Hello,

We supply prosthetic workshops and clinics from a catalogue. We'd like you to design a left above-knee leg whose knee resistance is set by a microprocessor, complete from socket to foot. We expect to sell 2,000 a year. Each socket is made once, for one limb.

It is for wearers up to 150 kg, so the floor pushes back with 1,500 N. The knee must brake 100 N m while the wearer goes down stairs or sits down, up to a right angle. It must bend at least 120° for kneeling and follow a swing of 400° a second. If the electronics fail, the wearer must be warned and must not fall through a slack knee.

The first wearer's knee centre is 492 mm above the floor in his size 42 trekking sandal. His limb measures 289 mm round, 4 cm from its end. He wants no waist belt. With socket and sandal the leg should weigh no more than 3.8 kg. From knee to ankle it has to go under trousers: at most 130 mm deep and 100 mm wide with the knee straight.

Our workshops stock 34 mm modular tube, which they cut to height, and drill sockets for four M6 screws on a 36 mm square. They need at least 6° of alignment each way, at both socket and foot.

It will be worn in rain and on muddy paths, though not for swimming. A charge must last 100 hours, and charging must not leave an opening for water or lint. Before sale the leg goes through the structural tests of ISO 10328, including the repeated loading.

We aim for a making cost of €5,000 a leg, without the sandal. Processes and suppliers are up to you.

Kind regards,
Product management

---

**Braking without spending power**

The first question is whether the knee should be driven. At 60° a second, 100 N m is 105 W. A 3.7 V, 1,500 mAh cell holds 5.55 Wh, so a drive at that power would empty it in about three minutes. The brief asks for 100 hours, which allows a mean current of 1,500 / 100 = 15 mA. So the wearer's hip swings the knee, the knee only brakes, and the only motors set its valves.

Oil is the compact way to brake. A rotary vane would fit: at 10 MPa, a vane reaching from 10 to 25 mm radius needs to be 38 mm wide for 100 N m. But its seal has to follow straight edges and square corners. A round piston takes stock rings, so I choose a linear damper behind a single knee axle.

The upper damper pivot sits 22 mm behind and 7 mm above the knee axis, the lower one 4 mm behind and 178 mm below. That gives a 21.2 mm lever with the leg straight and a stroke of 31 mm. A 25 mm bore has 491 mm² of area. The relief valve opens at 20 MPa, so the piston gives at most 9.8 kN, or 208 N m straight. The short crank keeps everything within trouser depth, but its lever shrinks as the knee bends. At 83° it is 10.4 mm, which gives 102 N m. At 90° it is 7.4 mm, which gives 73 N m. That falls short of the brief. A higher upper pivot would help, but it would take room under the tilting socket adapter. It must rise all the same: turned 10° round the axle, it gives at 90° the 114 N m it now gives at 80°. Its pin hole would then break into the pyramid's seat, so the pyramid must make way, and clearance and stroke have to be worked out again.

The crank passes dead centre at 106°. Beyond it the two valves swap jobs, and a 0.3 mm bypass in one check valve keeps the rod side from locking in kneeling.

At 400° a second the piston moves at up to 161 mm/s and the lower chamber draws 4.7 l/min. The check valves pass 5 l/min at 1.5 bar. A sprung reservoir takes up the rod's volume. Its stainless springs push with about 220 N on a 22 mm piston, which is 5.8 bar, so the chambers stay full.

The cylinder and its valve block are one piece of 7075, sawn from an extruded section, milled, bored and hard anodised. The thinnest wall round the lower chamber is 3 mm, so the hoop stress at relief is about 20 × 12.5 / 3 = 83 MPa. Check valves, relief valve, bearings and oil seals are bought. At this volume that serves the cost better than developing them.

A proportional solenoid would draw current for as long as it holds a setting. I use two rotary spools, one for bending and one for straightening, each turned by a 10 mm gear motor. The motor gives 0.02 N m and crosses the 120° travel in 0.1 s. With only one 2.1 mm port, 20 MPa would press the spool sideways with 69 N. At a friction of 0.1 and a 3 mm radius that takes 0.021 N m, all that the motor is rated for. So the ports come in opposed pairs and the side forces cancel. Spools and sleeves are hardened 420 stainless, ground to fit.

**From limb to ground**

The axle is hardened 100Cr6, 12 mm thick, in two needle bearings. At relief the damper loads each bearing with up to 4.9 kN, 10.5 mm inboard of the middle of its cheek. That bends the axle to about 300 MPa. The damper's upper bush, 10 by 12 mm, sees 82 MPa. The milled 7075 head carries the axle bearings and the damper's lugs. At full extension its nose lands on a polyurethane bumper, and at 135° its lugs land on a second stop.

The shin frame joins axle, lower damper pin and tube. Milled from solid it would start as a block of about 79 × 97 × 288 mm, or 6 kg, most of it turned to chips. The cost target decides for an investment casting in A356. It has 3 mm walls, local bosses, and machining mainly where something fits.

Below it is the workshop's 34 mm tube in 7075 with a 2.5 mm wall, inserted 60 mm and clamped. With 1,500 N on the ball of the foot, 125 mm ahead, its plain section sees about 188 N m / 1,816 mm³ = 103 MPa. Cutting this tube sets the wearer's height. For the first wearer it is 128 mm long and puts the knee at 492 mm. An undercut pyramid on a spherical dome at both socket and foot, each locked by four M8 set screws, gives 7° of tilt each way.

The foot has no joint, so its leaves do the bending. Carbon laminate would be lighter, but hand lay-up works against €5,000. I take a forefoot leaf of hardened 42CrMo4, cut flat, bent, and milled to taper from 6 mm at the root to 3 mm at the tip. It alone weighs about 0.27 kg. I estimate 970 MPa with 1,500 N on the toe, against a yield of 1,350 MPa. The heel leaf is 7075 over a rubber cushion. A moulded rubber shell fits the sandal.

Each socket is made once, so tooling makes no sense there. The inner socket and its frame are printed in PA12 to the limb, and the inner one is lacquered airtight. A stock size 28 liner with two sealing lips replaces the belt: 0.1 bar of suction over about 110 cm² holds 110 N. Repeated loading would let screws clamped through plastic work loose. The four M6 socket bolts therefore tighten on steel sleeves between the adapter block and a steel anchor.

**Water, wires and assembly**

Cell and main board lie on the frame's flat front wall, in a moulded PC-ABS carrier under a gasketed lid. A coil on the calf charges through the closed cover, so there is no charging socket. Silicone grommets close the lead holes, a cap shuts the tube, and the frame's floor drains through a 4 mm hole.

The motor leads run down the damper and cross to the frame in a loop beside the lower pivot, where the movement is small. One has a five-way plug and the other a six-way, so they can't be crossed. Strain gauges in the tube's lower fitting report load and ankle moment, and a Hall sensor reads the knee angle.

The covers are ASA mouldings. At 2,000 a year they carry their moulds, and splitting the protector round the shin on the middle plane lets each half draw sideways.

The damper is built, filled under vacuum and bled on the bench, then pinned to the head. Both go down into the frame together, followed by axle and lower pin. Foot and tube come next, then the socket, the cell and lid, and the shin's covers last. The protector halves reach over the lid's top screw and the tube clamp, so both halves come off before the cell is changed or the tube is freed. That makes changing the cell a workshop job.

**Where it stands**

- 150 kg wearer and ISO 10328: missed as drawn, and to be tested once leaf and frame are thicker. The toe's margin on yield is 1,350 / 970 = 1.4. The frame's is less: an estimated 145 MPa at relief against 185 in the T6 state, or 1.3. Either may fail under the standard's higher static loads. The frame must be thickened where stress peaks and the leaf along its length, sized for the standard's static and repeated loads, at some cost in weight. A thicker leaf bends less, so the foot's give has to be checked again.
- Braking 100 N m: met to 80°, where the damper can give 114 N m; at 83° the relief valve is about to open. Missed at 90° with 73 N m. Until the upper pivot is raised, a heavy wearer would have to finish sitting down on the sound leg and the arms, so this stays open. Long stairs also heat the oil and thin it; how much braking is left then has to be worked out and tested.
- Bend of 120°: met, 135°.
- Swing of 400° a second: to be tested. The check valves are rated for the flow, with little to spare.
- Safe on a fault: to be tested for a low or lost cell, missed for a dead processor or motor. On a low cell the processor sets high bending resistance, frees straightening, and warns. A reserve capacitor covers a lost cell. The main board still needs a watchdog with its own line to the beeper, to sound it when the processor stops. The processor sounds it when a valve's position sensor doesn't follow its motor. But no spring returns the valves, so if the processor or the bending valve's motor dies in mid-swing, the knee stays slack. A second valve in series must spring to high resistance unless powered, and the watchdog must cut that power when the processor stops, the processor when a motor fails. At 3.7 V the 15 mA are only 56 mW for everything, so this valve may be powered only while the knee has to bend. Its room in the damper is still to be found.
- Mass of 3.8 kg: missed, at an estimated 4.6 kg with the sandal, before the thicker leaf and frame and the second valve add to it. The steel leaf and rubber shell put much of the excess in the foot, where it is felt most. The steel leaf is the price of avoiding laminate. Even without it the leg would weigh 4.6 − 0.27 = 4.33 kg. Would you accept a heavier leg, or pay for a lighter foot and frame? They would have to save more than 4.6 − 3.8 = 0.8 kg, and I can't yet say that they would.
- Trouser room: met, 116 mm deep over knee pad and closures, 87.5 mm wide over the axle screws.
- Knee height, 34 mm tube and 36 mm screw square: height met, 104 (ankle) + 50 (fitting) + 128 − 60 (tube) + 270 (frame) = 492 mm; square met, with four M6 bolts 36 mm apart. The tube's outside fits the clamp, but its lower end is glued over a 28.8 mm spigot and needs a 29 mm bore. What wall has the tube that your workshops stock?
- Alignment of 6°: met, 7° at both ends.
- No belt: met at rest, with 110 N of suction against a weight of 4.6 × 9.81 = 45 N; suction in a fast swing is to be tested.
- 100 hours: to be tested against the 15 mA mean, with the second valve's current in it.
- Rain and mud: to be tested.
- €5,000: not costed; parts, machining and assembly must be priced before release. The cast frame, metal leaves, printed sockets and bought valves serve it.

The model that follows still lacks these changes, and I won't release it without the new pivot, watchdog, second valve, leaf and frame, and your answers on the weight and the tube's wall.

design.py (build123d, millimetres) builds the pieces and their assembly, and ends with product, the parts list, where each made piece names the folder of its shop programs. Its other words: bodies: what moves as one, the first standing still; joins: how the copies of a body hold; joints: a tree, each at 0 in the pose drawn; after: joints that move first; holds_by: the pair that keeps a setting, or hand, or load; lifted: off the floor for this move; stops: copies that meet at the end of a range; loops: pins that close a linkage; springs: their two ends; order: each copy with the way it comes from, and how far; show: about six seconds of the product at work; stands: false if it is held, hung or bolted down; mounted: what a wall, door or bench holds; carries: the load of its use; yearly: how many are made in a year; spec: the ratings, loads, sizes and flows of such a product; drives: what moves each axis; harnesses: wires and cables with their ends, holds and runs, cut to length. Part 1 of 4:

FILE: design.py
"""Left above-knee prosthesis with a microprocessor-controlled hydraulic knee. X points to the rear, Y to the inner side."""

import math
from bisect import bisect
from collections import namedtuple
from functools import cache
from itertools import accumulate

from build123d import *


# Axes. Pieces of the knee, shin and socket are drawn about the knee axis.
KNEE_HEIGHT = 492
FLEXION = 135
CRANK = (22, 7)  # upper damper pivot
LOW_PIVOT = (4, -178)
ANKLE_HEIGHT = 104  # centre of the foot pyramid's dome
ALIGNMENT = 7
TOE_OUT, KEEL_TURN = 8, 4  # the leaves point to the second toe

# Upright bodies: rows of height, front, rear, half width, fullness (2 is an ellipse).
FRAME_ROWS = [(-270, -20.5, 20.5, 20.5, 2), (-244, -20.5, 20.5, 20.5, 2), (-226, -21, 21, 22, 2.1), (-205, -23, 24, 25, 2.3), (-178, -26, 31, 28, 2.6),
              (-140, -34, 41, 31, 2.8), (-110, -38, 44, 33, 2.8), (-70, -42, 44.5, 34, 2.8), (-30, -45, 44.5, 36, 2.8), (24, -46, 44.5, 36.5, 2.8)]
COVER_ROWS = [(-278, -27, 38, 29, 2.3), (-255, -30, 39, 31, 2.4), (-218, -34, 40, 32, 2.5), (-182, -38.5, 44, 34, 2.6), (-146, -42.5, 48, 36, 2.7),
              (-114, -45, 50, 38, 2.7), (-85, -48, 50, 39, 2.7), (-50, -51, 50, 39.5, 2.7), (-10, -54, 50, 40, 2.7), (30, -53, 50, 40, 2.7)]
KNEE_PAD_ROWS = [(-36, -54, -30, 12, 2.5), (-24, -59, -30, 20, 2.6), (0, -63, -30, 24, 2.8), (20, -63, -30, 24, 2.8), (30, -59, -32, 21, 2.6), (35, -53, -38, 14, 2.4)]
SOCKET_ROWS = [(68, -20, -4, 8, 2), (70, -29, 5, 17, 2), (76, -41, 17, 29, 2), (87, -51, 28, 40, 2.1), (104, -58, 37, 47, 2.3), (122, -61, 45.5, 52, 2.3),
               (155, -63, 56, 58, 2.2), (195, -65, 66, 63, 2.2), (260, -68, 78, 69, 2.2), (330, -75, 88, 75, 2.3), (392, -80, 92, 78, 2.3)]
SOCKET_WALL, SOCKET_FRAME_WALL = 3, 3.5
LINER_WALL, LINER_TOP = 2, 320
LINER_LIPS, LIP_WIDTH, LIP_SQUEEZE = (160, 172), 4, 0.4
CUP_ROWS = [(50, -35, 23, 26, 5), (62, -44, 27, 34, 3.6), (85, -55, 33, 45, 2.4)]

# Side outlines: corners of x, z and a radius.
FRAME_OPENING = [(-70, 2), (-24.5, 2, 5), (-14, 18, 8), (18, 18, 17), (16, -12, 20), (8, -32, 30), (13, -53, 40), (28, -76, 60), (36, -101, 60), (39, -112, 4), (70, -113), (70, 40), (-70, 40)]
COVER_OPENING = [(-80, 27), (-44, 26, 20), (-24, 21, 60), (21, 22, 19), (18, -11, 25), (10, -31, 30), (16, -52, 40), (31, -72, 60), (41, -92, 20), (46.5, -121, 4), (80, -123),
                 (80, 45), (-80, 45)]  # the rear notch is as deep as the socket needs at full flexion
COVER_WINDOW = [(-80, -40), (-80, -224), (34, -213, 8), (40, -133, 3), (9, -92, 150), (-21, -54, 60), (-29, -39, 2)]
COVER_RECESS = [(-13, -44, 7), (7, -74, 100), (24, -104, 7), (35, -96, 6), (19, -66, 100), (-1, -35, 7)]
COVER_TAB = [(-46, -5, 2), (-46, -36, 1.5), (-38, -36, 1.5), (-41, -5, 2)]
SHIELD_SIDE = [(-80, -41), (-80, -218.4), (-19, -217.3, 2), (-19, -172, 100), (-22, -95, 100), (-24, -56, 20), (-31, -40.5, 2)]
SOCKET_WINDOW = [(3, 103, 22), (110, 103), (110, 285), (3, 285, 22)]  # from its chord outward, and height
SOCKET_WINDOW_TURN = 34
SOCKET_PANEL = [(-46, 128, 16), (35, 119, 14), (60, 215, 200), (72, 300), (-30, 300), (-37, 215, 200)]
PANEL_WINDOW = [(-7, 194, 3), (14, 192, 3), (29, 246, 6), (-10, 248, 6)]
BRIM = [(-100, 386), (-40, 386, 60), (45, 326, 60), (100, 326), (100, 420), (-100, 420)]  # y, z
FLEXION_PAD = [(-5, 53), (35, 53, 4), (55, 78, 5), (37, 99, 3), (-5, 99)]
PAD_SKIRT, PAD_SKIRT_THICK = [(-1, 53), (70, 53), (70, 99), (11, 99)], 4
COVER_HEM = [(-80, -276), (80, -268), (80, -300), (-80, -300)]
COVER_WALL, COVER_DRAFT, COVER_GAP = 2.5, 1.5, 0.6
GATE_PAD_AT, GATE_PAD = (-25.8, -274.4), (1.4, 4.2)  # x, z; width, length: each half is gated on a level pad under the hem's front
NOTCH_LAND, NOTCH_LAND_X = [(1, -120.2), (-13.5, -119, 3), (-20, -108, 30), (-25, -90, 30), (-25, 60), (1, 60)], (30, 80)  # y, z: round the rear notch the wall ends in a land 1 mm wide

# Foot, drawn about the floor under the tube: rows of x, outer side, inner side, sole, top, fullness above and below, widest line.
FOOT_ROWS = [(-160, -24, 21, 30, 43, (2.4, 3), 36), (-151, -41, 27, 23, 48, (2.8, 4), 36), (-135, -51, 31, 19, 51, (2.8, 5), 35), (-110, -54, 34, 17, 58, (2.4, 5), 34),
             (-80, -51, 35, 18, 74, (2.1, 5), 36), (-55, -44, 34, 19, 101, (2.1, 5), 40), (-38, -39, 33, 20, 127, (2.4, 5), 44), (-20, -37, 33, 21, 152, (3.2, 5), 46),
             (8, -35, 33, 22, 166, (4, 5), 48), (36, -33, 32, 22, 160, (3.2, 5), 50), (54, -30, 30, 23, 144, (2.7, 4.5), 52), (65, -25, 26, 26, 125, (2.5, 3.4), 54),
             (72, -18, 20, 32, 102, (2.3, 2.6), 56), (76, -11, 13, 41, 80, (2.1, 2.1), 57), (78, -4, 6, 51, 65, (2, 2), 58)]
TOES = [(-179, 13, 11), (-176, -6, 9), (-170, -21, 8.5), (-161, -34, 8), (-148, -45, 7.5)]  # tip, side, radius
FOOTBED = [(-200, 35), (-112, 22, 100), (10, 30, 100), (100, 30)]
FOOT_RIM, TOE_LENGTH = 122, 46
SOLE_PLAN = [(-191, 2), (-186, -22), (-172, -42), (-146, -57), (-112, -62), (-80, -60), (-36, -45), (10, -40), (52, -37), (76, -22), (85, 2), (75, 27), (50, 39), (0, 41), (-50, 42),
             (-110, 45), (-160, 39), (-184, 24)]
TREAD = [(-200, 19), (-150, 5, 120), (-105, 0, 150), (-56, 0, 10), (-40, 11, 14), (-14, 11, 14), (2, 0, 10), (72, 0, 30), (100, 8)]

SHELL_WALL, SHELL_SOLE, SHELL_LEDGE = 3, 5, 2  # tough rubber, 80 Shore A: a ribbed upper on a bonded sole
SHELL_PLAN = [(-149, -35, 6), (-132, -47.5, 30), (-96, -50, 100), (-38, -35, 150), (44, -28, 40), (66, -15, 10), (66, 17.5, 10), (47, 27, 30), (-100, 31, 200), (-149, 22.5, 6)]  # inside
SHELL_RIBS, HEEL_RIBS, SHELL_RIB, SOLE_REBATE = range(-115, -39, 25), (-8, 0, 8), 2.5, 1  # the ribs fill the foot out round the leaves
SHELL_MOUTH = (36, 28.3)  # half length and half width
FOOT_CAP = [(28, -33, 60), (66, -18, 22), (66, 18, 22), (28, 33, 60), (-41, 34, 33), (-41, -34, 33)]
FOOT_CAP_THICK = 3
CAP_SPIGOT = [(-5, -0.1), (-2.8, 1), (-2.1, 0.3), (0, 0.3)]  # height, and size over the shell's mouth: a bead snaps under the rim
FORE_STRAP = [(-143, 15), (-131, 50, 10), (-134, 90), (-106, 90), (-102, 58, 8), (-86, 48, 10), (-68, 15), (-90, 15), (-109, 45, 7), (-128, 15)]
ANKLE_STRAP = [(-29, 20), (-29, 62, 30), (-40, 88, 30), (-70, 118), (-22, 118, 3), (-3, 94, 30), (20, 80, 20), (47, 93, 5), (60, 79, 4), (42, 70, 20), (25, 52, 15), (22, 20),
               (2, 20), (2, 46, 8), (17, 61, 2), (13, 66, 2), (-7, 53, 12), (-14, 20)]
ANKLE_EYE = [(-17, 99, 2), (-25, 86, 3), (-16, 61, 2), (3, 73, 2)]
HEEL_STRAP = [(33, 98), (50, 118, 5), (95, 115), (95, 90), (56, 68, 20), (35, 48, 20), (31, 20), (20, 20), (22, 70), (40, 80)]
STRAP_TABS = [[(-128, 46, 5), (-104, 46, 5), (-108, 90), (-131, 90)], [(-33, 80, 7), (-21, 96, 7), (-33, 116), (-62, 116)]]
TAB_EYES = [((-115, -37, 60), (-0.3, -0.5, 0.8)), ((-34, -38, 108), (-0.6, -0.7, 0.3))]  # middle and outward way
SANDAL_LAYERS = (0.3, 2.3, 4.3, 6.3)  # lining, strap and tab, measured from the shell

# 1500 N on the ball lift the tip by 14 mm and 11 degrees, and store 8 J at 800 MPa; on the toe, by 18 mm, and store 12 J at 970 MPa. The leaf yields at 1350.
LEAF_WIDTH, LEAF_EDGE = 42, 0.5
BASE_LEAF_THICK, HEEL_LEAF_THICK = 2, 5  # the base leaf follows the toe, and bridges a stair's edge; the heel leaf bears 110 MPa at 1500 N
FORE_LEAF_TIP, FORE_LEAF_THICK = 3, 6  # it thickens with the moment
LEAF_TOE, LEAF_HEEL, LEAF_ROOT = -140, 58, 23
FORE_LEAF_BENDS, FORE_LEAF_CROWN = [(-96, 50), (-32, 22)], (-33.5, 28)  # x and radius of the underside's two bends, and of the upper face's second
HEEL_LEAF_BEND, HEEL_LEAF_DROP, HEEL_LEAF_ARM = (31, 60), 20, 21
TOE_SCREW_BACK, TOE_SCREW_Y, TOE_SCREW_POCKET = 7, 10, (9, 3)
ANKLE_BOLTS = [(x, y) for x in (-8, 8) for y in (-13.5, 13.5)]
PRESSURE_PLATE_LENGTH, PRESSURE_PLATE_THICK, ADAPTER_EDGE = 30, 3, 1
CUSHION_X, CUSHION_WIDTH, CUSHION_CORE = (16, 50), 40, 12  # natural rubber, 70 Shore A: 1500 N are 1.4 MPa, and squeeze it by 9 mm
TOE_SEAT, HEEL_SEAT, KEEL_PLAY = -125, 53.5, 0.1  # the shell closes over the leaves' ends this far

# Ankle cuff: half lengths and half widths
CUFF_X, CUFF_NECK_Z, RING_HEIGHT, RING_EDGE, CUFF_WALL, CUFF_SPIGOT = 5, 176, 18, 1.2, 2, 4
CUFF_FOOT, CUFF_NECK, RING = (42, 32.5), (35, 31), (36.5, 32.5)

# Modular pyramid and receiver, heights from the centre of the dome
DOME_R, DOME_D, DOME_BASE, PYRAMID_NECK, PYRAMID_TOP = 28, 42, 18, 26, 38
PYRAMID_HALF, PYRAMID_UNDERCUT, PYRAMID_D = 6.5, 8, 20
PYRAMID_SEAT, PYRAMID_EAR, PYRAMID_SINK, PYRAMID_SPOT, PYRAMID_PILOT = 14, 6.3, 11.2, 12, (24, 2)  # its four-hole flange
PYRAMID_SCREWS = [(x, y) for x in (-16.5, 16.5) for y in (-12, 12)]  # M5: 1.6 kN each at 166 N m
COLLAR_D, SEAT_R, RECEIVER_BORE, RECEIVER_ROOF = 46, 18, 26, 41
RECEIVER_HALF, RECEIVER_CORNER = 13.1, 5.5  # the square pocket clears both tilts at once and leaves 8 mm of thread
SET_SCREW_Z, SET_SCREW_LENGTH = 31, 14
PYRAMID_X = -6
BLOCK, BLOCK_Z, BLOCK_EDGE = (56, 50), (33, 50), 1
SOCKET_BOLTS = [(x, y) for x in (-18, 18) for y in (-18, 18)]  # the four-hole socket pattern, M6 on a 36 square
SOCKET_BOLT_SEAT, ANCHOR_Z, ANCHOR, ANCHOR_THICK, ANCHOR_FILLET = 42, 61, 48, 6, 3
BOLT_SLEEVE_D, BOLT_SLEEVE_SEAT = 10, 48  # the bolts are tightened on steel sleeves, not on the plastic; these reach into the block as dowels
AIR_VALVE_AT, AIR_VALVE_LEAN, AIR_VALVE_D, AIR_VALVE_HEAD = (-10, 49.7, 113), 15, 12, 17  # on the inner side

# Side strap, in its own plane
STRAP_AT, STRAP_LEAN, STRAP_SLANT = (-5, -62.5, 146), 11, 11
STRAP_WIDTH, STRAP_ENDS, STRAP_THICK = 26, (-75, 46), 4
STRAP_SCREWS = (7.5, -7.5, -66)
STRAP_PLATE, STRAP_SHEET = (21, 40), 2
LUG_TOP, LUG_BEND, LUG_ANGLE, LUG_LEG = -58, -77, 35, 15

# Sensor tube between cuff and foot
TUBE_D, TUBE_WALL, TUBE_INSERTION = 34, 2.5, 60
RECEIVER_WEB, RECEIVER_SHOULDER, RECEIVER_TOP, GAUGE_BORE = 45, 50, 90, 19
GAUGE_Z, GAUGE_TAB = (55, 65), (4, 0.5)  # the film hangs by a tab in a notch of that width and depth, which sets its height and its turn
SPIGOT_FILLET, TUBE_CAP = 2, (6, 1.5)  # the cap: depth in the tube, and wall
TICK_FIRST, TICK_PITCH, TICK_DEPTHS = 10, 5, (0.4, 0.15, 0.15, 0.15, 0.15)
GAUGE_BOARD_D, GAUGE_BOARD_SCREWS, GAUGE_SOCKET_X, BOARD_THICK = 28.4, 11.5, 8.5, 1.2
CLAMP_D, CLAMP_BORE, CLAMP_HEIGHT, CLAMP_SLIT = 46, 40, 20, 2
CLAMP_LUG, CLAMP_SCREW_X, CLAMP_SCREW_Z, CLAMP_SEAT = (31, 10), 25.5, (5, 15), 7

# Shin frame
FRAME_WALL, FRAME_FLOOR = 3, -222
FRAME_FRONT, FRONT_TOP, FRONT_LEAN, FRONT_END = -33.2, -5, 4, -170  # the flat front wall
CHEEK_CAST, CHEEK_FACE, CHEEK_POCKET = 30.7, 31.5, (-19, 25, -14)
KNEE_BOSS_D, KNEE_BOSS_Y, LOW_BOSS_D, LOW_BOSS_Y, BOSS_EDGE = 22, 39.5, 18, 30, 0.4
LOW_PAD_Y, DRAIN_D = 18.9, 4  # pads inside carry the lower pin up to the damper's bushes
LEDGE_TOP, LEDGE_THICK, LEDGE_HALF, STOP_WALL = 2, 6.5, 21, -27.5  # the wall under the ledge is thickened back to STOP_WALL
GUSSET_SIDE, GUSSET_FILLET, WALL_CORNER = [(-48, 10), (-48, -8), (-29, -46), (-29, 10)], 1.5, 11  # a gusset carries each end of the ledge; the wall turns into the cheeks on a radius
BROW_X, BROW_HALF, BROW_TOP = (-51.8, -47.8, -44.5), 17, 17  # it backs both protector halves behind the knee pad
BUMPER_X, BUMPER_Y, BUMPER, BUMPER_HEIGHT = -36.5, 12, (13, 42), 3  # polyurethane, 95 Shore A: 8 MPa at 163 N m of extension
STOP_Z, STOP_SCREWS, STOP_WEB, STOP_CHANNEL = (-30, -9), (-20, -26.5), 4.4, 6.5  # flexion stop, of the same: 9 MPa at 60 N m
NECK_SLOT, NECK_SLOT_TOP = 3, -249
NECK_RELIEFS, NECK_RELIEF_D = [(-7, -245), (7, -245)], 4  # the slot forks and ends in two holes, so that it starts no crack
CLOSURES = [(49, -137), (40, -240)]  # seat and height
CLOSURE_D, CLOSURE_THICK, CLOSURE_STUD, CLOSURE_PAD = 15, 4, (10, 1.5), 3.5
COIL_AT, COIL_LEAN, COIL_SCREWS = (33, 0, -188), 6.5, 19.5
COIL_RAMP = [(19, -208), (30, -208), (20, -230), (19, -230)]  # the coil's pad runs out in a rib, so that it leaves no notch above the tube
COIL_D, COIL_THICK, COIL_HOUSING_D, COIL_EAR = 24, 3, 28, 2.5
COIL_ROOF, COIL_WALL, COIL_GLUE, CHARGER_MAGNET = 6.2, 1.5, 0.1, (10, 5)  # the pocket's corner is rounded with half the wall, and centres the coil
CHARGER_LAND = (34, 10.8)  # the charger clings to this flat on the protector, 4.6 mm from winding and magnet
COIL_LEAD_AT, COIL_LEAD_HOLE, COIL_GROMMET_Z = (0, -8), 6, (-8, -4)

# Knee joint
AXLE_D, BEARING_OD, BEARING_WIDTH, BEARING_SEAT = 12, 16, 10, 15.97  # HK1210 in a light alloy housing, R6
HEAD_HALF, HUB_HALF, HUB_D, BEARING_Y, SPACER_BORE = 24, 31, 21.8, 20, 12.5  # the hub leaves the ring magnet a glue gap
WASHER_D, WASHER_RECESS, WASHER_SEAT = 20, 19.9, 30.4  # the thrust washers are captive in the hub's ends
LUG_HALF, LUG_R, FORK_HALF, FORK_FLOOR, LUG_STEP = 18, 9, 6.2, 13, 17.2
HEAD_NOSE, HEAD_TOP, LUG_FOOT = -43, CRANK[1] + LUG_R, (CRANK[0] + LUG_R, CRANK[1] - LUG_R / math.sqrt(3))  # the lugs' undersides rise at 30 degrees
HEAD_SIDE = [(HEAD_NOSE, HEAD_TOP, 5), (HEAD_NOSE, LEDGE_TOP + BUMPER_HEIGHT, 0.5), (-27.3, LEDGE_TOP + BUMPER_HEIGHT, 5.5), (-13, -13, 13), (15, -13, 13), (15, HEAD_TOP)]
HEAD_WITH_LUGS = [*HEAD_SIDE[:4], (LUG_FOOT[0] - (LUG_FOOT[1] + 13) * math.sqrt(3), -13, 13), (*LUG_FOOT, LUG_R), (LUG_FOOT[0], HEAD_TOP, LUG_R)]
HEAD_PLAN = [(HEAD_NOSE, -22, 4), (-16, -HEAD_HALF - 2), (-16, -40), (40, -40), (40, 40), (-16, 40), (-16, HEAD_HALF + 2), (HEAD_NOSE, 22, 4)]
KNEE_CAP = [(-49, -35.5, 31), (-12, -35.5, 3), (-12, 35.5, 3), (-49, 35.5, 31)]
KNEE_CAP_LAND, KNEE_CAP_LAND_RISE = (-45.5, -40, -8, 8, 1.5), 0.6
KNEE_CAP_Z, KNEE_CAP_SCREWS = (19.8, 22), [(-34.5, -11.5), (-34.5, 11.5)]
PIVOT_CAP_D, PIVOT_CAP_SEAT = 26, 1.5
PIN_D, BUSH_OD, OVERSIZE = 10, 12, 0.04  # bushes and cartridges are that much larger than their seats
PIN_PLAY, PIN_FLOOR, PIN_KNOCK_OUT, PIN_CLIP_Y = 0.025, 16.6, 6, -15.9  # both pins are f7 in H7 seats; the upper lies between a shoulder and a circlip
LOW_PIN_D, LOW_BUSH = 12, (14, 6, 20)  # 270 MPa at the relief pressure; the bush's outside, length in its seat, and flange
CUP_FLANGE, CUP_RIM, CUP_SPIGOT = 17, 1.5, 1.5
MAGNET_D, MAGNET_BORE, MAGNET_WIDTH, HALL_Z, HALL_THICK = 28, 22, 4, -23, 6  # the line between the poles faces the sensor at half flexion
INDEX_PIN, INDEX_PIN_SEAT, HALL_PEG = (2, 8), 4.5, (2, 3, 7)  # a dowel clocks the magnet, and a peg (diameter, length, way below the screw) the sensor

# Damper, drawn upright on its lower pivot
BORE, ROD_D, RESERVOIR_D = 25, 10, 22
MOUTH_D, MOUTH_TOP, MOUTH_RAMP, MOUTH_BLEND = 23, 11.5, 17, 2  # the reservoir's O-ring passes pivot and circlip groove untouched, then a rounded ramp of that angle squeezes it, ISO 3601-2
CIRCLIP_THICK, CIRCLIP_GROOVE = 1.2, (24.1, 1.3)  # DIN 472 for the mouth: diameter and width
CYLINDER_R, CYLINDER_HALF, BARREL_CORNER, BLOCK_HALF, BLOCK_REAR = 15.5, 17.5, 15, 20.5, 28
CYLINDER_Z, VALVE_BLOCK_Z = (-11, 118), (34, 107)
BLOCK_FLANK = [(-CYLINDER_R, CYLINDER_HALF, BARREL_CORNER), (3, CYLINDER_HALF, 10), (9, BLOCK_HALF, 4), (22, BLOCK_HALF, 2), (BLOCK_REAR, 9, 12)]
BULKHEAD, CARTRIDGE_R, CARTRIDGE_D, CARTRIDGE_LENGTH, CARTRIDGE_SEAT = (48.5, 58.5), 7, 8, 8, 50.3
CHECK_INLET, BYPASS_D, RELIEF_OUTLET, RELIEF_SPIGOT, RELIEF_NOSE, RELIEF_TAPPED = 6, 0.3, 2.5, (4.1, 0.8), 3.3, 6.5
RISER_X, RISER_D, RISER_SEAT, LEAD_IN = 21, 8.2, 43.5, 0.4
RISER_THREAD, RISER_PLUG_SEAT, RISER_TAPPED, RISER_PLUG_KEY = 10, 99, 6.5, (5, 4)
GLAND_THREAD, GLAND_THREAD_LENGTH, GLAND_PILOT, GLAND_Z, GLAND_BOSS, GLAND_FLATS, GLAND_HEXAGON = 27, 8, 10, (100, 130), 21, 19, 9
GLAND_SEAL_Z, GUIDE_BUSH, GROOVE_WIDTH, GROOVE_DEPTH = 104.4, (16, 16), 2.7, 1.65
GLIDE_GROOVE, WIPER_D = (2.5, 2.2), 16  # depth and width, ISO 7425
SEAL_RAMP, PORT_RECESS = (0.5, 2), (97.2, 101.8)  # the PTFE seals go on over ramps of that height and length; the upper port lies in a recess, out of their reach
PISTON_Z, PISTON_SEAL_Z, ROD_THREAD, ROD_STUDS = (90, 99), 93.3, 8, (8.5, 9.5)  # M8x1
ROD_POINT, ROD_KEY, SPANNER_HOLES = (6.5, 2.4), (4, 4), (14, 3)  # diameter and length of the rod's point; its hexagon socket; pitch and diameter of the piston's holes
EYE_R, EYE_WIDTH, EYE_SHANK, EYE_DROP, EYE_THREAD, EYE_FLOOR = 8.5, 12, 12, 21, 10.2, 11.8
RESERVOIR_PISTON_Z, RESERVOIR_SEAL_Z, RESERVOIR_STOP, CIRCLIP_Z = (33, 43), 40.6, (7, 45.5), 8.3
SPRING_Z, SPRING_FREE, OUTER_SPRING, INNER_SPRING = (11, 38), 35, (19, 2.5, 4.5), (13, 1.8, 7)  # outside, wire and coils; wound opposite ways, 244 N together
VALVE_X, VALVE_Y, SPOOL_D, SPOOL_Z, SPOOL_HEAD, SPOOL_SEAL_Z = 18.5, 11.5, 6, (49.5, 78), (7, 74.5), 68
SPOOL_BORE, SPOOL_PORT, SPOOL_GROOVE, BLADE = 3.5, 2.1, (0.84, 1.4), (2, 3)
SPOOL_PLAY = 0.016  # each spool is ground to its fitted sleeve; a shut knee then sinks less than half a degree a second under 30 N m
SLIT_WIDTH, SLIT_DEPTH, SLIT_TURN, VALVE_TRAVEL = 0.4, 0.7, 18, 120  # a slit's floor is an eccentric arc, deepest that many degrees before its hole
DRAIN_Z, OIL_GROOVE = 63.3, (0.5, 1)
SLEEVE_D, SLEEVE_FLOOR, SLEEVE_HEAD, SLEEVE_FEED, SLEEVE_SEAL_Z = 9, 49, (9.8, 73.3), (0.75, 4), 70.5
WELL_FLOOR, WEEP_D = 73, 1.5
GALLERY_D, PLUG_D, RETURN_Z, LINK_Z, VALVE_PORT_Z, VALVE_FLOOR = 3, 4, 41, 46.5, 54.5, 39.5
MOTOR_D, MOTOR_Z, MOTOR_NOSE, MOTOR_KEY, MOTOR_LEAD_Z, KEY_FLOOR = 10, (82, 108), (8, 3), (5.4, 2, 3.6), 103.6, 101.5  # the key is the boss that the leads leave by
WELL_SEAL_SEAT, WELL_SEAL_D, WELL_SEAL_SQUEEZE = (12.7, 1.5), 12.1, 0.3
HOOD_TOP, HOOD_SCREWS, HOOD_SEAT, HOOD_EDGE = 111, [(12, -16.5), (12, 16.5)], 109, 1

# Electronics on the front wall: across, up and outward
CARRIER_HALF, CARRIER_ENDS, CARRIER_THICK = 22, (-168, -1.2), 1.5
GASKET_THICK, GASKET_WIDTH, LID_SEAT, LID_TOP, LID_WALL = 3, 3.5, 3.5, 12, 1.5  # closed-cell foam, squeezed by a third
GATE_TAB_V, GATE_TAB = -108, (1.5, 8)  # the lid is gated on a tab of that reach and width, clear of the gasket and between the shield's ribs
POSTS, POST_D, POST_TOP, POST_SEAL_SEAT = (-9, -73, -159), 7, 9, (5.7, 0.8)
SHIELD_POSTS, SHIELD_PAD = [(-81.5, 17.3), (-150, 15.8)], 2  # clear of the cell, beside the frame's posts
SHIELD_RIB_Y, SHIELD_RIB_Z = (22.5, 24), [(-144, -128), (-98, -50)]  # a knock goes through these ribs into the frame; the beeper sounds through their gap
CELL, CELL_TOP = (34, 51.5, 8), -15
BOARD, BOARD_AT, BOARD_SCREWS = (34, 52), (0, -108, 4), [(-13.5, 15), (13.5, -15)]
BEEPER_AT, SOUND_HOLE_D = (-10.6, -0.5), 6
SOCKETS = {"J1": 11, "J2": -11, "J3": 11.8, "J4": 3.4, "J5": -3.5, "J6": -11.4}  # across the board
LEAD_WINDOW, HALL_HOLE = (-15, 15, -153, -141, 3), (-11, -70, 7)
GROMMET_SLIT, GROMMET_SQUEEZE = 0.3, 0.35
LEAD_ROW, LEAD_D = -144.5, {"J2": 1.7, "J3": 2.1, "J4": 1.9, "J5": 2.2, "J6": 2.1}

RELIEF = 0.75  # depth of the groove that a turned thread ends in
PITCH = {2: 0.4, 3: 0.5, 4: 0.7, 5: 0.8, 6: 1, 8: 1.25}
DAMPER_LENGTH = math.dist(CRANK, LOW_PIVOT)
DAMPER_LEAN = math.degrees(math.atan2(CRANK[0] - LOW_PIVOT[0], CRANK[1] - LOW_PIVOT[1]))
STROKE = DAMPER_LENGTH - math.hypot(*LOW_PIVOT) + math.hypot(*CRANK)
ROD_Z = (PISTON_Z[1], DAMPER_LENGTH - EYE_DROP + EYE_FLOOR - ROD_STUDS[1] - ROD_POINT[1])
ROD_SEAL_Z = GLAND_Z[0] + GUIDE_BUSH[1] + GLIDE_GROOVE[1] / 2
FRAME_END = FRAME_ROWS[0][0]
COIL_RISE = COIL_ROOF - COIL_GLUE - COIL_THICK
TUBE_LENGTH = KNEE_HEIGHT + FRAME_END + TUBE_INSERTION - ANKLE_HEIGHT - RECEIVER_SHOULDER
LOW_PIN_HALF = LOW_BOSS_Y - CUP_SPIGOT - 0.2
SEAT_Z = math.sqrt(DOME_R**2 - SEAT_R**2)


ALONG_Z = Plane((0, 0, 0), x_dir=(0, 0, 1), z_dir=(0, 1, 0))
UP = (Align.CENTER, Align.CENTER, Align.MIN)
DOWN = (Align.CENTER, Align.CENTER, Align.MAX)


def slope(degrees):
    return math.tan(math.radians(degrees))


def section(x, y0, y1, z0, z1, above, below, mid, lean):
    """The outline across X at x: y0 to y1 wide at height mid, z0 to z1 high, of that fullness above and below. Both halves lean in from mid."""
    y, half, edges = (y0 + y1) / 2, (y1 - y0) / 2, []
    for high, power in ((z1 - mid, above), (z0 - mid, below)):
        inward = lean * abs(high)
        turns = [k * math.pi / 400 for k in range(401)]
        rise = [abs(math.sin(t)) ** (2 / power) if 0 < k < 400 else 0 for k, t in enumerate(turns)]
        fine = [Vector(x, y + (half - inward * r) * math.copysign(abs(math.cos(t)) ** (2 / power), math.cos(t)), mid + high * r) for t, r in zip(turns, rise)]
        run = [0, *accumulate((b - a).length for a, b in zip(fine, fine[1:]))]
        spots = [(bisect(run, s := run[-1] * k / 12) - 1, s) for k in range(1, 12)]
        points = [fine[0], *(fine[i] + (fine[i + 1] - fine[i]) * ((s - run[i]) / (run[i + 1] - run[i])) for i, s in spots), fine[-1]]
        ways = [Vector(0, -inward, way * high).normalized() * (run[-1] / 12) for way in (1, -1)]
        edges.append(Edge.make_spline(points, ways, parameters=list(range(13)), scale=False))
    return Wire(edges)


def even(rows, count=22):
    """Rows at even steps, on curves that pass through the given ones without overshoot."""
    steps = [math.hypot(b[0] - a[0], max(abs(v - u) for u, v in zip(a[1:5], b[1:5]))) for a, b in zip(rows, rows[1:])]
    rates = [[(v - u) / h for u, v in zip(a, b)] for a, b, h in zip(rows, rows[1:], steps)]
    slopes = [rates[0], *([2 * p * q / (p + q) if p * q > 0 else 0 for p, q in zip(a, b)] for a, b in zip(rates, rates[1:])), rates[-1]]
    for i in range(count):
        s, k = i * sum(steps) / (count - 1), 0
        while k < len(steps) - 1 and s > steps[k]:
            s, k = s - steps[k], k + 1
        t, h = s / steps[k], steps[k]
        yield [(1 + 2 * t) * (1 - t) ** 2 * a + t * (1 - t) ** 2 * h * p + t * t * (3 - 2 * t) * b + t * t * (t - 1) * h * q for a, b, p, q in zip(rows[k], rows[k + 1], slopes[k], slopes[k + 1])]


def lofted(rows, wall=0, past=0, draft=0, at=Plane.XY):
    """A smooth solid through rows, or the room inside a wall (a negative wall lies outside); past carries it on beyond both ends."""
    rows = list(even(rows))
    near = [(rows[max(k - 1, 0)], rows[min(k + 1, len(rows) - 1)]) for k in range(len(rows))]
    rows = [[r[0], *(r[i] + wall * math.hypot(1, (b[i] - a[i]) / (b[0] - a[0])) * (1 if i % 2 else -1) for i in range(1, 5)), *r[5:]] for r, (a, b) in zip(rows, near)]
    rows[0][0] -= past
    rows[-1][0] += past
    return Solid.make_loft([at * section(*r, slope(draft)) for r in rows])


def upright(rows, wall=0, past=0, draft=0):
    return lofted([(z, front, rear, -half, half, n, n, 0) for z, front, rear, half, n in rows], wall, past, draft, ALONG_Z)


def outline(corners, grow=0):
    """A face of lines and arcs through corners (u, v, radius), grown by so much all round."""
    points = [Vector(*c[:2]) for c in corners]
    sense = math.copysign(1, sum(a.cross(b).Z for a, b in zip(points, points[1:] + points[:1])))
    bends = []
    for k, corner in enumerate(corners):
        a, b = (points[k] - points[k - 1]).normalized(), (points[(k + 1) % len(points)] - points[k]).normalized()
        turn = math.atan2(a.cross(b).Z, a.dot(b))
        tip = points[k] + Vector(a.Y + b.Y, -a.X - b.X) * (sense * grow / (1 + a.dot(b)))
        radius = max(corner[2] + grow * sense * math.copysign(1, turn), 0.3) if len(corner) > 2 else 0
        back = radius * abs(math.tan(turn / 2))
        bends.append((tip - a * back, tip + (b - a).normalized() * (radius / math.cos(turn / 2) - radius), tip + b * back) if radius else (tip,))
    edges = []
    for bend, following in zip(bends, bends[1:] + bends[:1]):
        if len(bend) == 3:
            edges.append(Edge.make_three_point_arc(*bend))
        if (following[0] - bend[-1]).length > 1e-6:
            edges.append(Edge.make_line(bend[-1], following[0]))
    return Face(Wire(edges))


def prism(corners, plane, start, end, draft=0, grow=0):
    """That outline carried along the plane's normal from start to end, widening by the draft."""
    if not draft:
        return Solid.extrude(plane.offset(start) * outline(corners, grow), plane.z_dir * (end - start))
    wider = grow + abs(end - start) * slope(draft)
    return Solid.make_loft([(plane.offset(at) * outline(corners, g)).outer_wire() for at, g in ((start, grow), (end, wider))], ruled=True)


def oblong(u0, u1, v0, v1, radius=None):
    return [(u, v, radius) if radius else (u, v) for u, v in ((u0, v0), (u1, v0), (u1, v1), (u0, v1))]


def half_section(corners):
    """The section (radius, height) of a piece that is round about Z."""
    return Plane.XZ * outline(corners)


def peg(at, along, d, length, taper=0):
    """A cylinder, or a cone that narrows by the taper, from at along that way."""
    place = Plane(origin=at, z_dir=along)
    return Solid.make_cone(d / 2, d / 2 - length * slope(taper), length, place) if taper else Solid.make_cylinder(d / 2, length, place)


Drilling = namedtuple("Drilling", "at along d depth thread sink", defaults=(0, 0))  # thread: tapped depth; sink: countersink's diameter


def drilled(holes):
    """What those drillings take away."""
    tools = []
    for hole in holes:
        tools.append(peg(hole.at, hole.along, hole.d - (PITCH[hole.d] if hole.thread else 0), hole.depth))
        if hole.thread:
            tools.append(peg(hole.at, hole.along, hole.d, hole.thread))
        if hole.sink:
            tools.append(peg(hole.at, hole.along, hole.sink, (hole.sink - hole.d) / 2 + 0.1, 45))
    return tools


def groove(r, z, depth=GROOVE_DEPTH, width=GROOVE_WIDTH):
    """Corners of an O-ring groove in a wall that is drawn upward."""
    return [(r, z - width / 2), (r - depth, z - width / 2), (r - depth, z + width / 2), (r, z + width / 2)]


def beside(line, distance):
    """The corners of a line (u, v, radius) moved to its left."""
    points, out = [Vector(*c[:2]) for c in line], []
    ways = [(b - a).normalized() for a, b in zip(points, points[1:])]
    for point, corner, a, b in zip(points, line, ways[:1] + ways, ways + ways[-1:]):
        tip = point + Vector(-a.Y - b.Y, a.X + b.X) * (distance / (1 + a.dot(b)))
        out.append((tip.X, tip.Y, *(r - distance * math.copysign(1, a.cross(b).Z) for r in corner[2:])))
    return out


def polar(start, length, degrees):
    return start[0] + length * math.cos(math.radians(degrees)), start[1] + length * math.sin(math.radians(degrees))


def height_at(a, b, x):
    return a[1] + (x - a[0]) * (b[1] - a[1]) / (b[0] - a[0])


def bent_strip(line, thick, width, corners):
    """A strip bent along the line of its underside (x, z, radius), its two ends rounded."""
    with BuildPart() as strip:
        with BuildSketch(Plane.XZ):
            add(outline(line + beside(line, thick)[::-1]))
        extrude(amount=width / 2, both=True)
        middle = beside(line, thick / 2)
        for end, radius in zip((middle[0], middle[-1]), corners):
            fillet(strip.edges().filter_by(lambda e: math.dist((e.center().X, e.center().Z), end) < 0.01), radius)
    return strip.part


FRONT = Plane((FRAME_FRONT, 0, FRONT_TOP), x_dir=(0, -1, 0), z_dir=(-1, 0, -slope(FRONT_LEAN)))
CALF = Plane(COIL_AT, x_dir=(0, 1, 0), z_dir=(1, 0, -slope(COIL_LEAN)))
AIR_PORT = Plane(AIR_VALVE_AT, x_dir=(1, 0, 0), z_dir=(0, 1, -slope(AIR_VALVE_LEAN)))
STRAP = Plane(Plane(STRAP_AT, x_dir=(1, 0, 0), z_dir=(0, -1, -slope(STRAP_LEAN))).location * Rot(0, 0, -STRAP_SLANT))


def on_front(u, v, w):
    return FRONT.from_local_coords((u, v, w))


# ---------------------------------------------------------------- pyramids and receivers

def set_screw_axes():
    """Tip and outward way of a receiver's four set screws."""
    tip = Vector(PYRAMID_HALF + (SET_SCREW_Z - PYRAMID_NECK) * slope(PYRAMID_UNDERCUT), 0, SET_SCREW_Z)
    way = Vector(1, 0, -slope(PYRAMID_UNDERCUT)).normalized()
    return [(tip.rotate(Axis.Z, turn), way.rotate(Axis.Z, turn)) for turn in (0, 90, 180, 270)]


SET_SCREW_HOLES = [Drilling(tip + way * 17, -way, 8, 16, 15) for tip, way in set_screw_axes()]
RECEIVER_POCKET = oblong(-RECEIVER_HALF, RECEIVER_HALF, -RECEIVER_HALF, RECEIVER_HALF, RECEIVER_CORNER)


def flange_outline():
    """A pyramid's flange: the dome's foot with an ear for each screw."""
    with BuildSketch() as plan:
        Circle(DOME_D / 2)
        with Locations(*PYRAMID_SCREWS):
            Circle(PYRAMID_EAR)
        fillet(plan.vertices().filter_by(lambda v: abs(math.hypot(v.X, v.Y) - DOME_D / 2) < 0.01 and abs(v.Y) > 1), 4.5)
    return plan.face()


def turned_pyramid():
    reach = math.hypot(*PYRAMID_SCREWS[0]) + PYRAMID_EAR + 0.2
    with BuildPart() as pyramid:
        Sphere(DOME_R)
        with Locations((0, 0, DOME_BASE)):
            Cylinder(DOME_D / 2, PYRAMID_NECK - DOME_BASE, align=UP, mode=Mode.INTERSECT)
        revolve(half_section(oblong(PYRAMID_PILOT[0] / 2, reach, PYRAMID_SEAT, DOME_BASE)))
        revolve(half_section([(0, PYRAMID_NECK), (PYRAMID_D / 2, PYRAMID_NECK), (PYRAMID_D / 2, PYRAMID_TOP - 1), (PYRAMID_D / 2 - 1, PYRAMID_TOP), (0, PYRAMID_TOP)]))
    return pyramid.part


def make_pyramid():
    crown = PYRAMID_HALF + (PYRAMID_TOP - PYRAMID_NECK) * slope(PYRAMID_UNDERCUT)
    with BuildPart() as pyramid:
        add(turned_pyramid())
        extrude(flange_outline(), PYRAMID_TOP, dir=(0, 0, 1), mode=Mode.INTERSECT)
        with PolarLocations(0, 4):
            add(prism([(PYRAMID_HALF, PYRAMID_NECK), (PYRAMID_D, PYRAMID_NECK), (PYRAMID_D, PYRAMID_TOP), (crown, PYRAMID_TOP)], Plane.XZ, -PYRAMID_D, PYRAMID_D), mode=Mode.SUBTRACT)
        add([peg((x, y, DOME_BASE), (0, 0, 1), PYRAMID_SPOT, PYRAMID_NECK - DOME_BASE) for x, y in PYRAMID_SCREWS], mode=Mode.SUBTRACT)
        add(drilled([Drilling((x, y, DOME_BASE), (0, 0, -1), 5.5, 5, sink=PYRAMID_SINK) for x, y in PYRAMID_SCREWS]), mode=Mode.SUBTRACT)
    return pyramid.part


def pyramid_pilot():
    """The boss that centres a pyramid on its seat."""
    r, top = PYRAMID_PILOT[0] / 2 - 0.03, PYRAMID_SEAT + PYRAMID_PILOT[1]
    return Solid.revolve(half_section([(0, PYRAMID_SEAT), (r, PYRAMID_SEAT), (r, top - LEAD_IN), (r - LEAD_IN, top), (0, top)]), 360, Axis.Z)


def turned_block():
    with BuildPart() as block:
        with BuildSketch(Plane.XY.offset(BLOCK_Z[0])):
            RectangleRounded(*BLOCK, 3)
        extrude(amount=BLOCK_Z[1] - BLOCK_Z[0])
        chamfer(block.edges().filter_by(Plane.XY), BLOCK_EDGE)
        revolve(half_section([(0, SEAT_Z), (COLLAR_D / 2 - 2, SEAT_Z), (COLLAR_D / 2, SEAT_Z + 2), (COLLAR_D / 2, BLOCK_Z[0]), (0, BLOCK_Z[0])]))
        Sphere(DOME_R, mode=Mode.SUBTRACT)
        Cylinder(RECEIVER_BORE / 2, RECEIVER_ROOF, align=UP, mode=Mode.SUBTRACT)
    return block.part


def make_adapter_block():
    with BuildPart() as block:
        add(turned_block())
        add(prism(RECEIVER_POCKET, Plane.XY, 0, RECEIVER_ROOF), mode=Mode.SUBTRACT)
        with Locations(*SOCKET_BOLTS):
            Cylinder(3.3, BLOCK_Z[1], align=UP, mode=Mode.SUBTRACT)
            Cylinder(5.5, SOCKET_BOLT_SEAT, align=UP, mode=Mode.SUBTRACT)
        add([peg((x, y, BOLT_SLEEVE_SEAT), (0, 0, 1), BOLT_SLEEVE_D, BLOCK_Z[1]) for x, y in SOCKET_BOLTS], mode=Mode.SUBTRACT)
        add(drilled(SET_SCREW_HOLES), mode=Mode.SUBTRACT)
    return block.part


GAUGE_BOARD_HOLES = [Drilling((0, y, RECEIVER_TOP), (0, 0, -1), 2, 6.5, 5) for y in (-GAUGE_BOARD_SCREWS, GAUGE_BOARD_SCREWS)]


def turned_receiver():
    spigot = TUBE_D / 2 - TUBE_WALL - 0.1  # the epoxy is sheared with 6 MPa at an ankle moment of 145 N m
    with BuildPart() as receiver:
        revolve(half_section([(0, SEAT_Z), (COLLAR_D / 2 - 2, SEAT_Z), (COLLAR_D / 2, SEAT_Z + 2), (COLLAR_D / 2, 36), (TUBE_D / 2, RECEIVER_WEB + 2), (TUBE_D / 2, RECEIVER_SHOULDER),
                              (spigot, RECEIVER_SHOULDER, SPIGOT_FILLET), (spigot, RECEIVER_TOP - 0.5), (spigot - 0.5, RECEIVER_TOP), (GAUGE_BORE / 2, RECEIVER_TOP), (GAUGE_BORE / 2, RECEIVER_WEB), (0, RECEIVER_WEB)]))
        Sphere(DOME_R, mode=Mode.SUBTRACT)
        Cylinder(RECEIVER_BORE / 2, RECEIVER_ROOF, align=UP, mode=Mode.SUBTRACT)
    return receiver.part


def make_tube_receiver():
    with BuildPart() as receiver:
        add(turned_receiver())
        add(prism(RECEIVER_POCKET, Plane.XY, 0, RECEIVER_ROOF), mode=Mode.SUBTRACT)
        add(drilled(SET_SCREW_HOLES + GAUGE_BOARD_HOLES), mode=Mode.SUBTRACT)
        with Locations((0, 0, RECEIVER_TOP)):
            Box(TUBE_D / 2, *GAUGE_TAB, align=(Align.MAX, Align.CENTER, Align.MAX), mode=Mode.SUBTRACT)
    return receiver.part


# ---------------------------------------------------------------- socket

def make_inner_socket():
    with BuildPart() as socket:
        add(upright(SOCKET_ROWS))
        add(limb(SOCKET_WALL), mode=Mode.SUBTRACT)
        add(prism(BRIM, Plane.YZ, -120, 120), mode=Mode.SUBTRACT)
        with Locations(AIR_PORT):
            Cylinder(AIR_VALVE_D / 2 + 0.05, 12, mode=Mode.SUBTRACT)
    return socket.part


def limb(inset):
    """The residual limb's shape, that far inside the inner socket's skin"""
    return upright([(z + inset * rise, front + inset * side, rear - inset * side, half - inset * side, n)
                    for (z, front, rear, half, n), rise, side in zip(SOCKET_ROWS, (1, 0.95, 0.8, 0.55, 0.3, *[0.1] * 6), (0.1, 0.3, 0.6, 0.85, 0.95, *[1] * 6))])


def make_liner():
    # The limb is 289 mm round at 4 cm from its end; the next smaller stock size takes its shape. Its two sealing lips stand 3 mm high when free; drawn folded against the socket
    with BuildPart() as liner:
        add(limb(SOCKET_WALL + 0.05))
        add([limb(SOCKET_WALL - LIP_SQUEEZE) & peg((0, 0, z), (0, 0, 1), 300, LIP_WIDTH) for z in LINER_LIPS])
        add(limb(SOCKET_WALL + LINER_WALL), mode=Mode.SUBTRACT)
        split(bisect_by=Plane.XY.offset(LINER_TOP), keep=Keep.BOTTOM)
    return liner.part


def socket_outside(grow=0):
    wall = SOCKET_FRAME_WALL
    return upright(CUP_ROWS + [(z, front - wall, rear + wall, half + wall, n) for z, front, rear, half, n in SOCKET_ROWS[4:]], -grow)


def make_socket_frame():
    window = prism(SOCKET_WINDOW, Plane.YZ.rotated((0, 0, SOCKET_WINDOW_TURN - 180)), -120, 120) - prism(SOCKET_PANEL, Plane.XZ, 15, 150)
    with BuildPart() as pocket:
        with BuildSketch(Plane((PYRAMID_X, 0, ANCHOR_Z))):
            RectangleRounded(ANCHOR + 2 * ANCHOR_FILLET, ANCHOR + 2 * ANCHOR_FILLET, 6 + ANCHOR_FILLET)
        extrude(amount=35)
        fillet(pocket.edges().group_by(Axis.Z)[0], ANCHOR_FILLET)
    with BuildPart() as frame:
        add(socket_outside())
        add([window, prism(PANEL_WINDOW, Plane.XZ, 20, 100), prism(BRIM, Plane.YZ, -120, 120, grow=14)], mode=Mode.SUBTRACT)
        with BuildSketch(STRAP):  # seats of the strap on panel and cup
            add(outline(oblong(-STRAP_WIDTH / 2, STRAP_WIDTH / 2, -18, STRAP_ENDS[1] - 4, 10)))
            add(outline(oblong(-STRAP_WIDTH / 2 + 2, STRAP_WIDTH / 2 - 2, STRAP_ENDS[0], STRAP_ENDS[0] + 24, 5)))
        extrude(amount=-16)
        add(upright(SOCKET_ROWS, -0.05), mode=Mode.SUBTRACT)
        add(pocket.part, mode=Mode.SUBTRACT)
        with Locations(*[(PYRAMID_X + x, y) for x, y in SOCKET_BOLTS]):
            Cylinder(BOLT_SLEEVE_D / 2 + 0.1, ANCHOR_Z, align=UP, mode=Mode.SUBTRACT)
        with Locations(*[STRAP.location * Pos(0, v) for v in STRAP_SCREWS]):
            Cylinder(2.5, 8, align=DOWN, mode=Mode.SUBTRACT)
        with Locations(AIR_PORT):
            Cylinder(AIR_VALVE_HEAD / 2 + 2, 14, mode=Mode.SUBTRACT)
    return frame.part


def make_socket_anchor():
    with BuildPart() as anchor:
        with BuildSketch():
            RectangleRounded(ANCHOR, ANCHOR, 6)
            Circle(15, mode=Mode.SUBTRACT)
            with Locations(*SOCKET_BOLTS):
                Circle(3, mode=Mode.SUBTRACT)
        extrude(amount=ANCHOR_THICK)
    return anchor.part


def make_bolt_sleeve():
    with BuildPart() as spacer:
        Cylinder(BOLT_SLEEVE_D / 2 - 0.02, ANCHOR_Z - BOLT_SLEEVE_SEAT, align=UP)
        chamfer(spacer.edges().sort_by(Axis.Z)[0], 0.3)
        Cylinder(3.2, ANCHOR_Z, align=UP, mode=Mode.SUBTRACT)
    return spacer.part


def make_flexion_pad():
    way = Vector(LOW_PIVOT[0], 0, LOW_PIVOT[1]).rotate(Axis.Y, -FLEXION) - Vector(CRANK[0], 0, CRANK[1])
    with BuildPart() as pad:
        add(prism(FLEXION_PAD, Plane.XZ, -40, 40))
        add(prism([(-5, -28), (60, -19), (60, 19), (-5, 28)], Plane.XY, 40, 110), mode=Mode.INTERSECT)
        fillet([e for face in pad.faces() if abs(face.normal_at().Y) > 0.9 for e in face.edges() if e.center().X > 0], 2.5)
        add(peg((CRANK[0], 0, CRANK[1]), way, 2 * BLOCK_REAR + 1, way.length), mode=Mode.SUBTRACT)  # a hollow clears the damper at full flexion
        add(socket_outside(PAD_SKIRT_THICK))  # the skirt that it is glued on by
        add(prism(PAD_SKIRT, Plane.XZ, -70, 70), mode=Mode.INTERSECT)
        add(socket_outside(), mode=Mode.SUBTRACT)
    return pad.part


def make_strap():
    half = STRAP_WIDTH / 2
    with BuildPart() as strap:
        with BuildSketch():
            add(outline([(-half, STRAP_ENDS[0], 5), (half, STRAP_ENDS[0], 5), (half, STRAP_ENDS[1], 12), (-half, STRAP_ENDS[1], 12)]))
            with Locations(*[(0, v) for v in STRAP_SCREWS]):
                Circle(2.5, mode=Mode.SUBTRACT)
        extrude(amount=STRAP_THICK)
    return strap.part


def make_strap_plate():
    half, end = STRAP_PLATE[0] / 2, STRAP_PLATE[1] / 2
    with BuildPart() as plate:
        with BuildSketch():
            add(outline([(-half - 0.5, -end, 4), (half + 0.5, -end, 4), (half - 1, 0, 60), (half + 0.5, end, 4), (-half - 0.5, end, 4), (1 - half, 0, 60)]))
            with Locations(*[(0, v) for v in STRAP_SCREWS[:2]]):
                Circle(2.25, mode=Mode.SUBTRACT)
        extrude(amount=STRAP_SHEET)
    return plate.part


LUG_LINE = [(-LUG_TOP, 0), (-LUG_BEND, 0, 3), polar((-LUG_BEND, 0), LUG_LEG, -LUG_ANGLE)]  # x runs down the strap
LUG_CORNERS, LUG_EYE = (6, 6), (4.5, 3)


def make_strap_lug():
    x, z = polar(LUG_LINE[-1], -LUG_EYE[0], -LUG_ANGLE)
    with BuildPart() as lug:
        add(bent_strip(LUG_LINE, STRAP_SHEET, STRAP_PLATE[0], LUG_CORNERS))
        with Locations((-STRAP_SCREWS[2], 0)):
            Cylinder(2.25, 10, mode=Mode.SUBTRACT)
        with Locations(Pos(x, 0, z) * Rot(0, LUG_ANGLE, 0)):
            Cylinder(LUG_EYE[1] / 2, 10, mode=Mode.SUBTRACT)
    return lug.part


# ---------------------------------------------------------------- knee joint

HEAD_HOLES = [Drilling((x, y, PYRAMID_SEAT), (0, 0, -1), 3, 12, 10.5) for x, y in KNEE_CAP_SCREWS]
HEAD_HOLES += [Drilling((PYRAMID_X + x, y, PYRAMID_SEAT), (0, 0, -1), 5, 10.7, 9.3) for x, y in PYRAMID_SCREWS]

INDEX_X, INDEX_Z = polar((0, 0), MAGNET_D / 2, 90 + FLEXION / 2)  # on the line between the magnet's poles


def make_knee_cap():
    low, top = KNEE_CAP_Z
    with BuildPart() as cap:
        with BuildSketch(Plane.XY.offset(low)):
            add(outline(KNEE_CAP))
            with Locations((PYRAMID_X, 0)):
                Circle(COLLAR_D / 2 + 3.2, mode=Mode.SUBTRACT)
                SlotOverall(COLLAR_D + 18, 8, mode=Mode.SUBTRACT)  # clears the front set screw
        extrude(amount=top - low)
        fillet(cap.edges().group_by(Axis.Z)[-1], 0.8)
        add(prism(oblong(*KNEE_CAP_LAND), Plane.XY, top, top + KNEE_CAP_LAND_RISE, -20))
        add([peg((x, y, low), (0, 0, -1), 7, low - PYRAMID_SEAT, 3) for x, y in KNEE_CAP_SCREWS])
        add(drilled([Drilling((x, y, top), (0, 0, -1), 3.4, top - PYRAMID_SEAT, sink=6.7) for x, y in KNEE_CAP_SCREWS]), mode=Mode.SUBTRACT)
        add([peg((x, y, low), (0, 0, -1), 3.4, low - PYRAMID_SEAT, -1) for x, y in KNEE_CAP_SCREWS], mode=Mode.SUBTRACT)
    return cap.part


def make_knee_head():
    x, z = CRANK
    with BuildPart() as head:
        with BuildSketch(Plane.XZ):
            add(outline(HEAD_SIDE))
        extrude(amount=HEAD_HALF, both=True)
        with BuildSketch(Plane.XZ):
            add(outline(HEAD_WITH_LUGS))
        extrude(amount=LUG_HALF, both=True)
        add(prism(HEAD_PLAN, Plane.XY, -20, 20), mode=Mode.INTERSECT)
        add(prism(oblong(HEAD_NOSE - 1, LUG_STEP, PYRAMID_SEAT, 20), Plane.XZ, -HUB_HALF, HUB_HALF), mode=Mode.SUBTRACT)
        with Locations((PYRAMID_X, 0, 0)):
            add(pyramid_pilot())
        with Locations(Plane.XZ):
            Cylinder(HUB_D / 2, 2 * HUB_HALF)
            Cylinder(BEARING_SEAT / 2, 2 * HUB_HALF, mode=Mode.SUBTRACT)
        add([peg((0, side * WASHER_SEAT, 0), (0, side, 0), WASHER_RECESS, 1) for side in (-1, 1)], mode=Mode.SUBTRACT)
        chamfer(head.edges().filter_by(lambda e: abs(abs(e.center().Y) - WASHER_SEAT) < 0.01).group_by(SortBy.RADIUS)[0], LEAD_IN)
        add([peg((x, PIN_FLOOR, z), (0, -1, 0), PIN_D, 2 * LUG_HALF), peg((x, 0, z), (0, 1, 0), PIN_KNOCK_OUT, LUG_HALF), peg((x, PIN_CLIP_Y, z), (0, -1, 0), PIN_D + 0.4, 1.1)], mode=Mode.SUBTRACT)
        add(prism(oblong(FORK_FLOOR, 40, -20, 20), Plane.XZ, -FORK_HALF, FORK_HALF), mode=Mode.SUBTRACT)
        add([*drilled(HEAD_HOLES), peg((INDEX_X, HEAD_HALF, INDEX_Z), (0, -1, 0), INDEX_PIN[0], INDEX_PIN_SEAT + 1)], mode=Mode.SUBTRACT)
    return head.part


def make_bearing_spacer():
    with BuildPart() as spacer:
        Cylinder(BEARING_OD / 2 - 0.05, 2 * BEARING_Y - 0.1)
        chamfer(spacer.edges().filter_by(GeomType.CIRCLE), 0.4)
        Cylinder(SPACER_BORE / 2, 2 * BEARING_Y, mode=Mode.SUBTRACT)
    return spacer.part


def end_holes(half, size, thread):
    return [Drilling((0, 0, side * half), (0, 0, -side), size, thread + 3, thread) for side in (1, -1)]


AXLE_HOLES, LOW_PIN_HOLES = end_holes(KNEE_BOSS_Y, 5, 12), end_holes(LOW_PIN_HALF, 4, 9)


def make_axle():
    with BuildPart() as axle:
        Cylinder(AXLE_D / 2 - 0.015, 2 * KNEE_BOSS_Y)
        chamfer(axle.edges().filter_by(GeomType.CIRCLE), 0.6)
        add(drilled(AXLE_HOLES), mode=Mode.SUBTRACT)
    return axle.part


def make_lower_pin():
    with BuildPart() as pin:
        Cylinder((LOW_PIN_D - PIN_PLAY) / 2, 2 * LOW_PIN_HALF)
        chamfer(pin.edges().filter_by(GeomType.CIRCLE), 0.5)
        add(drilled(LOW_PIN_HOLES), mode=Mode.SUBTRACT)
    return pin.part


def make_upper_pin():
    with BuildPart() as pin:
        Cylinder((PIN_D - PIN_PLAY) / 2, PIN_FLOOR - PIN_CLIP_Y - 0.1, align=UP)
        chamfer(pin.edges().filter_by(GeomType.CIRCLE), 0.5)
    return pin.part


def make_pivot_cap():
    r = PIVOT_CAP_D / 2
    with BuildPart() as cap:
        revolve(half_section([(2.75, 0), (r, 0), (r, 1.2), (r - 0.8, 2), (9, 2), (8, 3.2), (5.25, 3.2), (5.25, PIVOT_CAP_SEAT), (2.75, PIVOT_CAP_SEAT)]))
    return cap.part


def make_pivot_cup():
    r = LOW_PIN_D / 2 - 0.03
    with BuildPart() as cup:
        revolve(half_section([(2.25, -CUP_SPIGOT), (r - LEAD_IN, -CUP_SPIGOT), (r, LEAD_IN - CUP_SPIGOT), (r, 0), (CUP_FLANGE / 2, 0), (CUP_FLANGE / 2, 0.7), (CUP_FLANGE / 2 - 0.8, CUP_RIM),
                              (4.5, CUP_RIM), (2.25, CUP_RIM - 2.25)]))
    return cup.part


def make_bumper():
    with BuildPart() as bumper:
        with BuildSketch():
            RectangleRounded(*BUMPER, 2)
        extrude(amount=BUMPER_HEIGHT, taper=3)
        stud = Solid.revolve(half_section([(0, -4.5), (1.7, -4.5), (2.2, -3.5), (2.2, 0), (0, 0)]), 360, Axis.Z)
        with Locations((0, -BUMPER_Y), (0, BUMPER_Y)):
            add(stud)
    return bumper.part


def make_flexion_stop():
    """The head's two lugs land in its hollows at full flexion; the rod eye passes between them."""
    low, top = STOP_Z
    with BuildPart() as stop:
        with BuildSketch(Plane.YZ.offset(STOP_WALL)):
            add(outline(oblong(-LUG_HALF, LUG_HALF, low, top, 2)))
        extrude(amount=10, taper=2)
        add(prism(HEAD_WITH_LUGS, Plane.XZ.rotated((0, FLEXION, 0)), -HEAD_HALF, HEAD_HALF), mode=Mode.SUBTRACT)
        add(prism(oblong(-STOP_CHANNEL, STOP_CHANNEL, low - 1, top + 1), Plane.YZ, STOP_WALL + STOP_WEB, 0, 2), mode=Mode.SUBTRACT)
        add([peg((STOP_WALL, 0, z), (1, 0, 0), 3.4, STOP_WEB) for z in STOP_SCREWS], mode=Mode.SUBTRACT)
    return stop.part


# ---------------------------------------------------------------- shin frame

def before_front(depth, end):
    """All that lies before the flat front wall, or before a plane that deep inside it."""
    return prism([(end, -depth), (40, -depth), (40, 40), (end - 40, 40)], Plane(FRONT.origin, x_dir=FRONT.y_dir, z_dir=FRONT.x_dir), -60, 60)


def coil_outline():
    r = COIL_HOUSING_D / 2
    return [(0, -COIL_SCREWS - 9.2, 4.5), (r + 2.1, 0, r), (0, COIL_SCREWS + 9.2, 4.5), (-r - 2.1, 0, r)]


PIVOT_BOSSES = [((0, 0), KNEE_BOSS_D, KNEE_BOSS_Y, AXLE_D), (LOW_PIVOT, LOW_BOSS_D, LOW_BOSS_Y, LOW_PIN_D)]  # place, diameter, half width and bore
BROW = [(BROW_X[2], BROW_HALF, 1), (BROW_X[1], BROW_HALF, 1.5), (BROW_X[0], 0, 40), (BROW_X[1], -BROW_HALF, 1.5), (BROW_X[2], -BROW_HALF, 1)]
LEDGE = [(FRAME_FRONT, -LEDGE_HALF - 8), (FRAME_FRONT, LEDGE_HALF + 8), (BROW_X[2], LEDGE_HALF, 4), BROW[0][:2], *BROW[1:4], BROW[4][:2], (BROW_X[2], -LEDGE_HALF, 4)]
CARRIER = oblong(-CARRIER_HALF, CARRIER_HALF, *CARRIER_ENDS, 9)


def carrier_bay():
    """The room for the carrier under the ledge, between the gussets. It and the posts have as much draft as the wall leans."""
    bay = prism([(u, max(v, GUSSET_SIDE[2][1] - r), r) for u, v, r in CARRIER], Plane.XY, 0, 60, FRONT_LEAN, GUSSET_FILLET + 0.1)
    return FRONT * bay.fillet(GUSSET_FILLET, bay.edges().group_by(Axis.Z)[0])
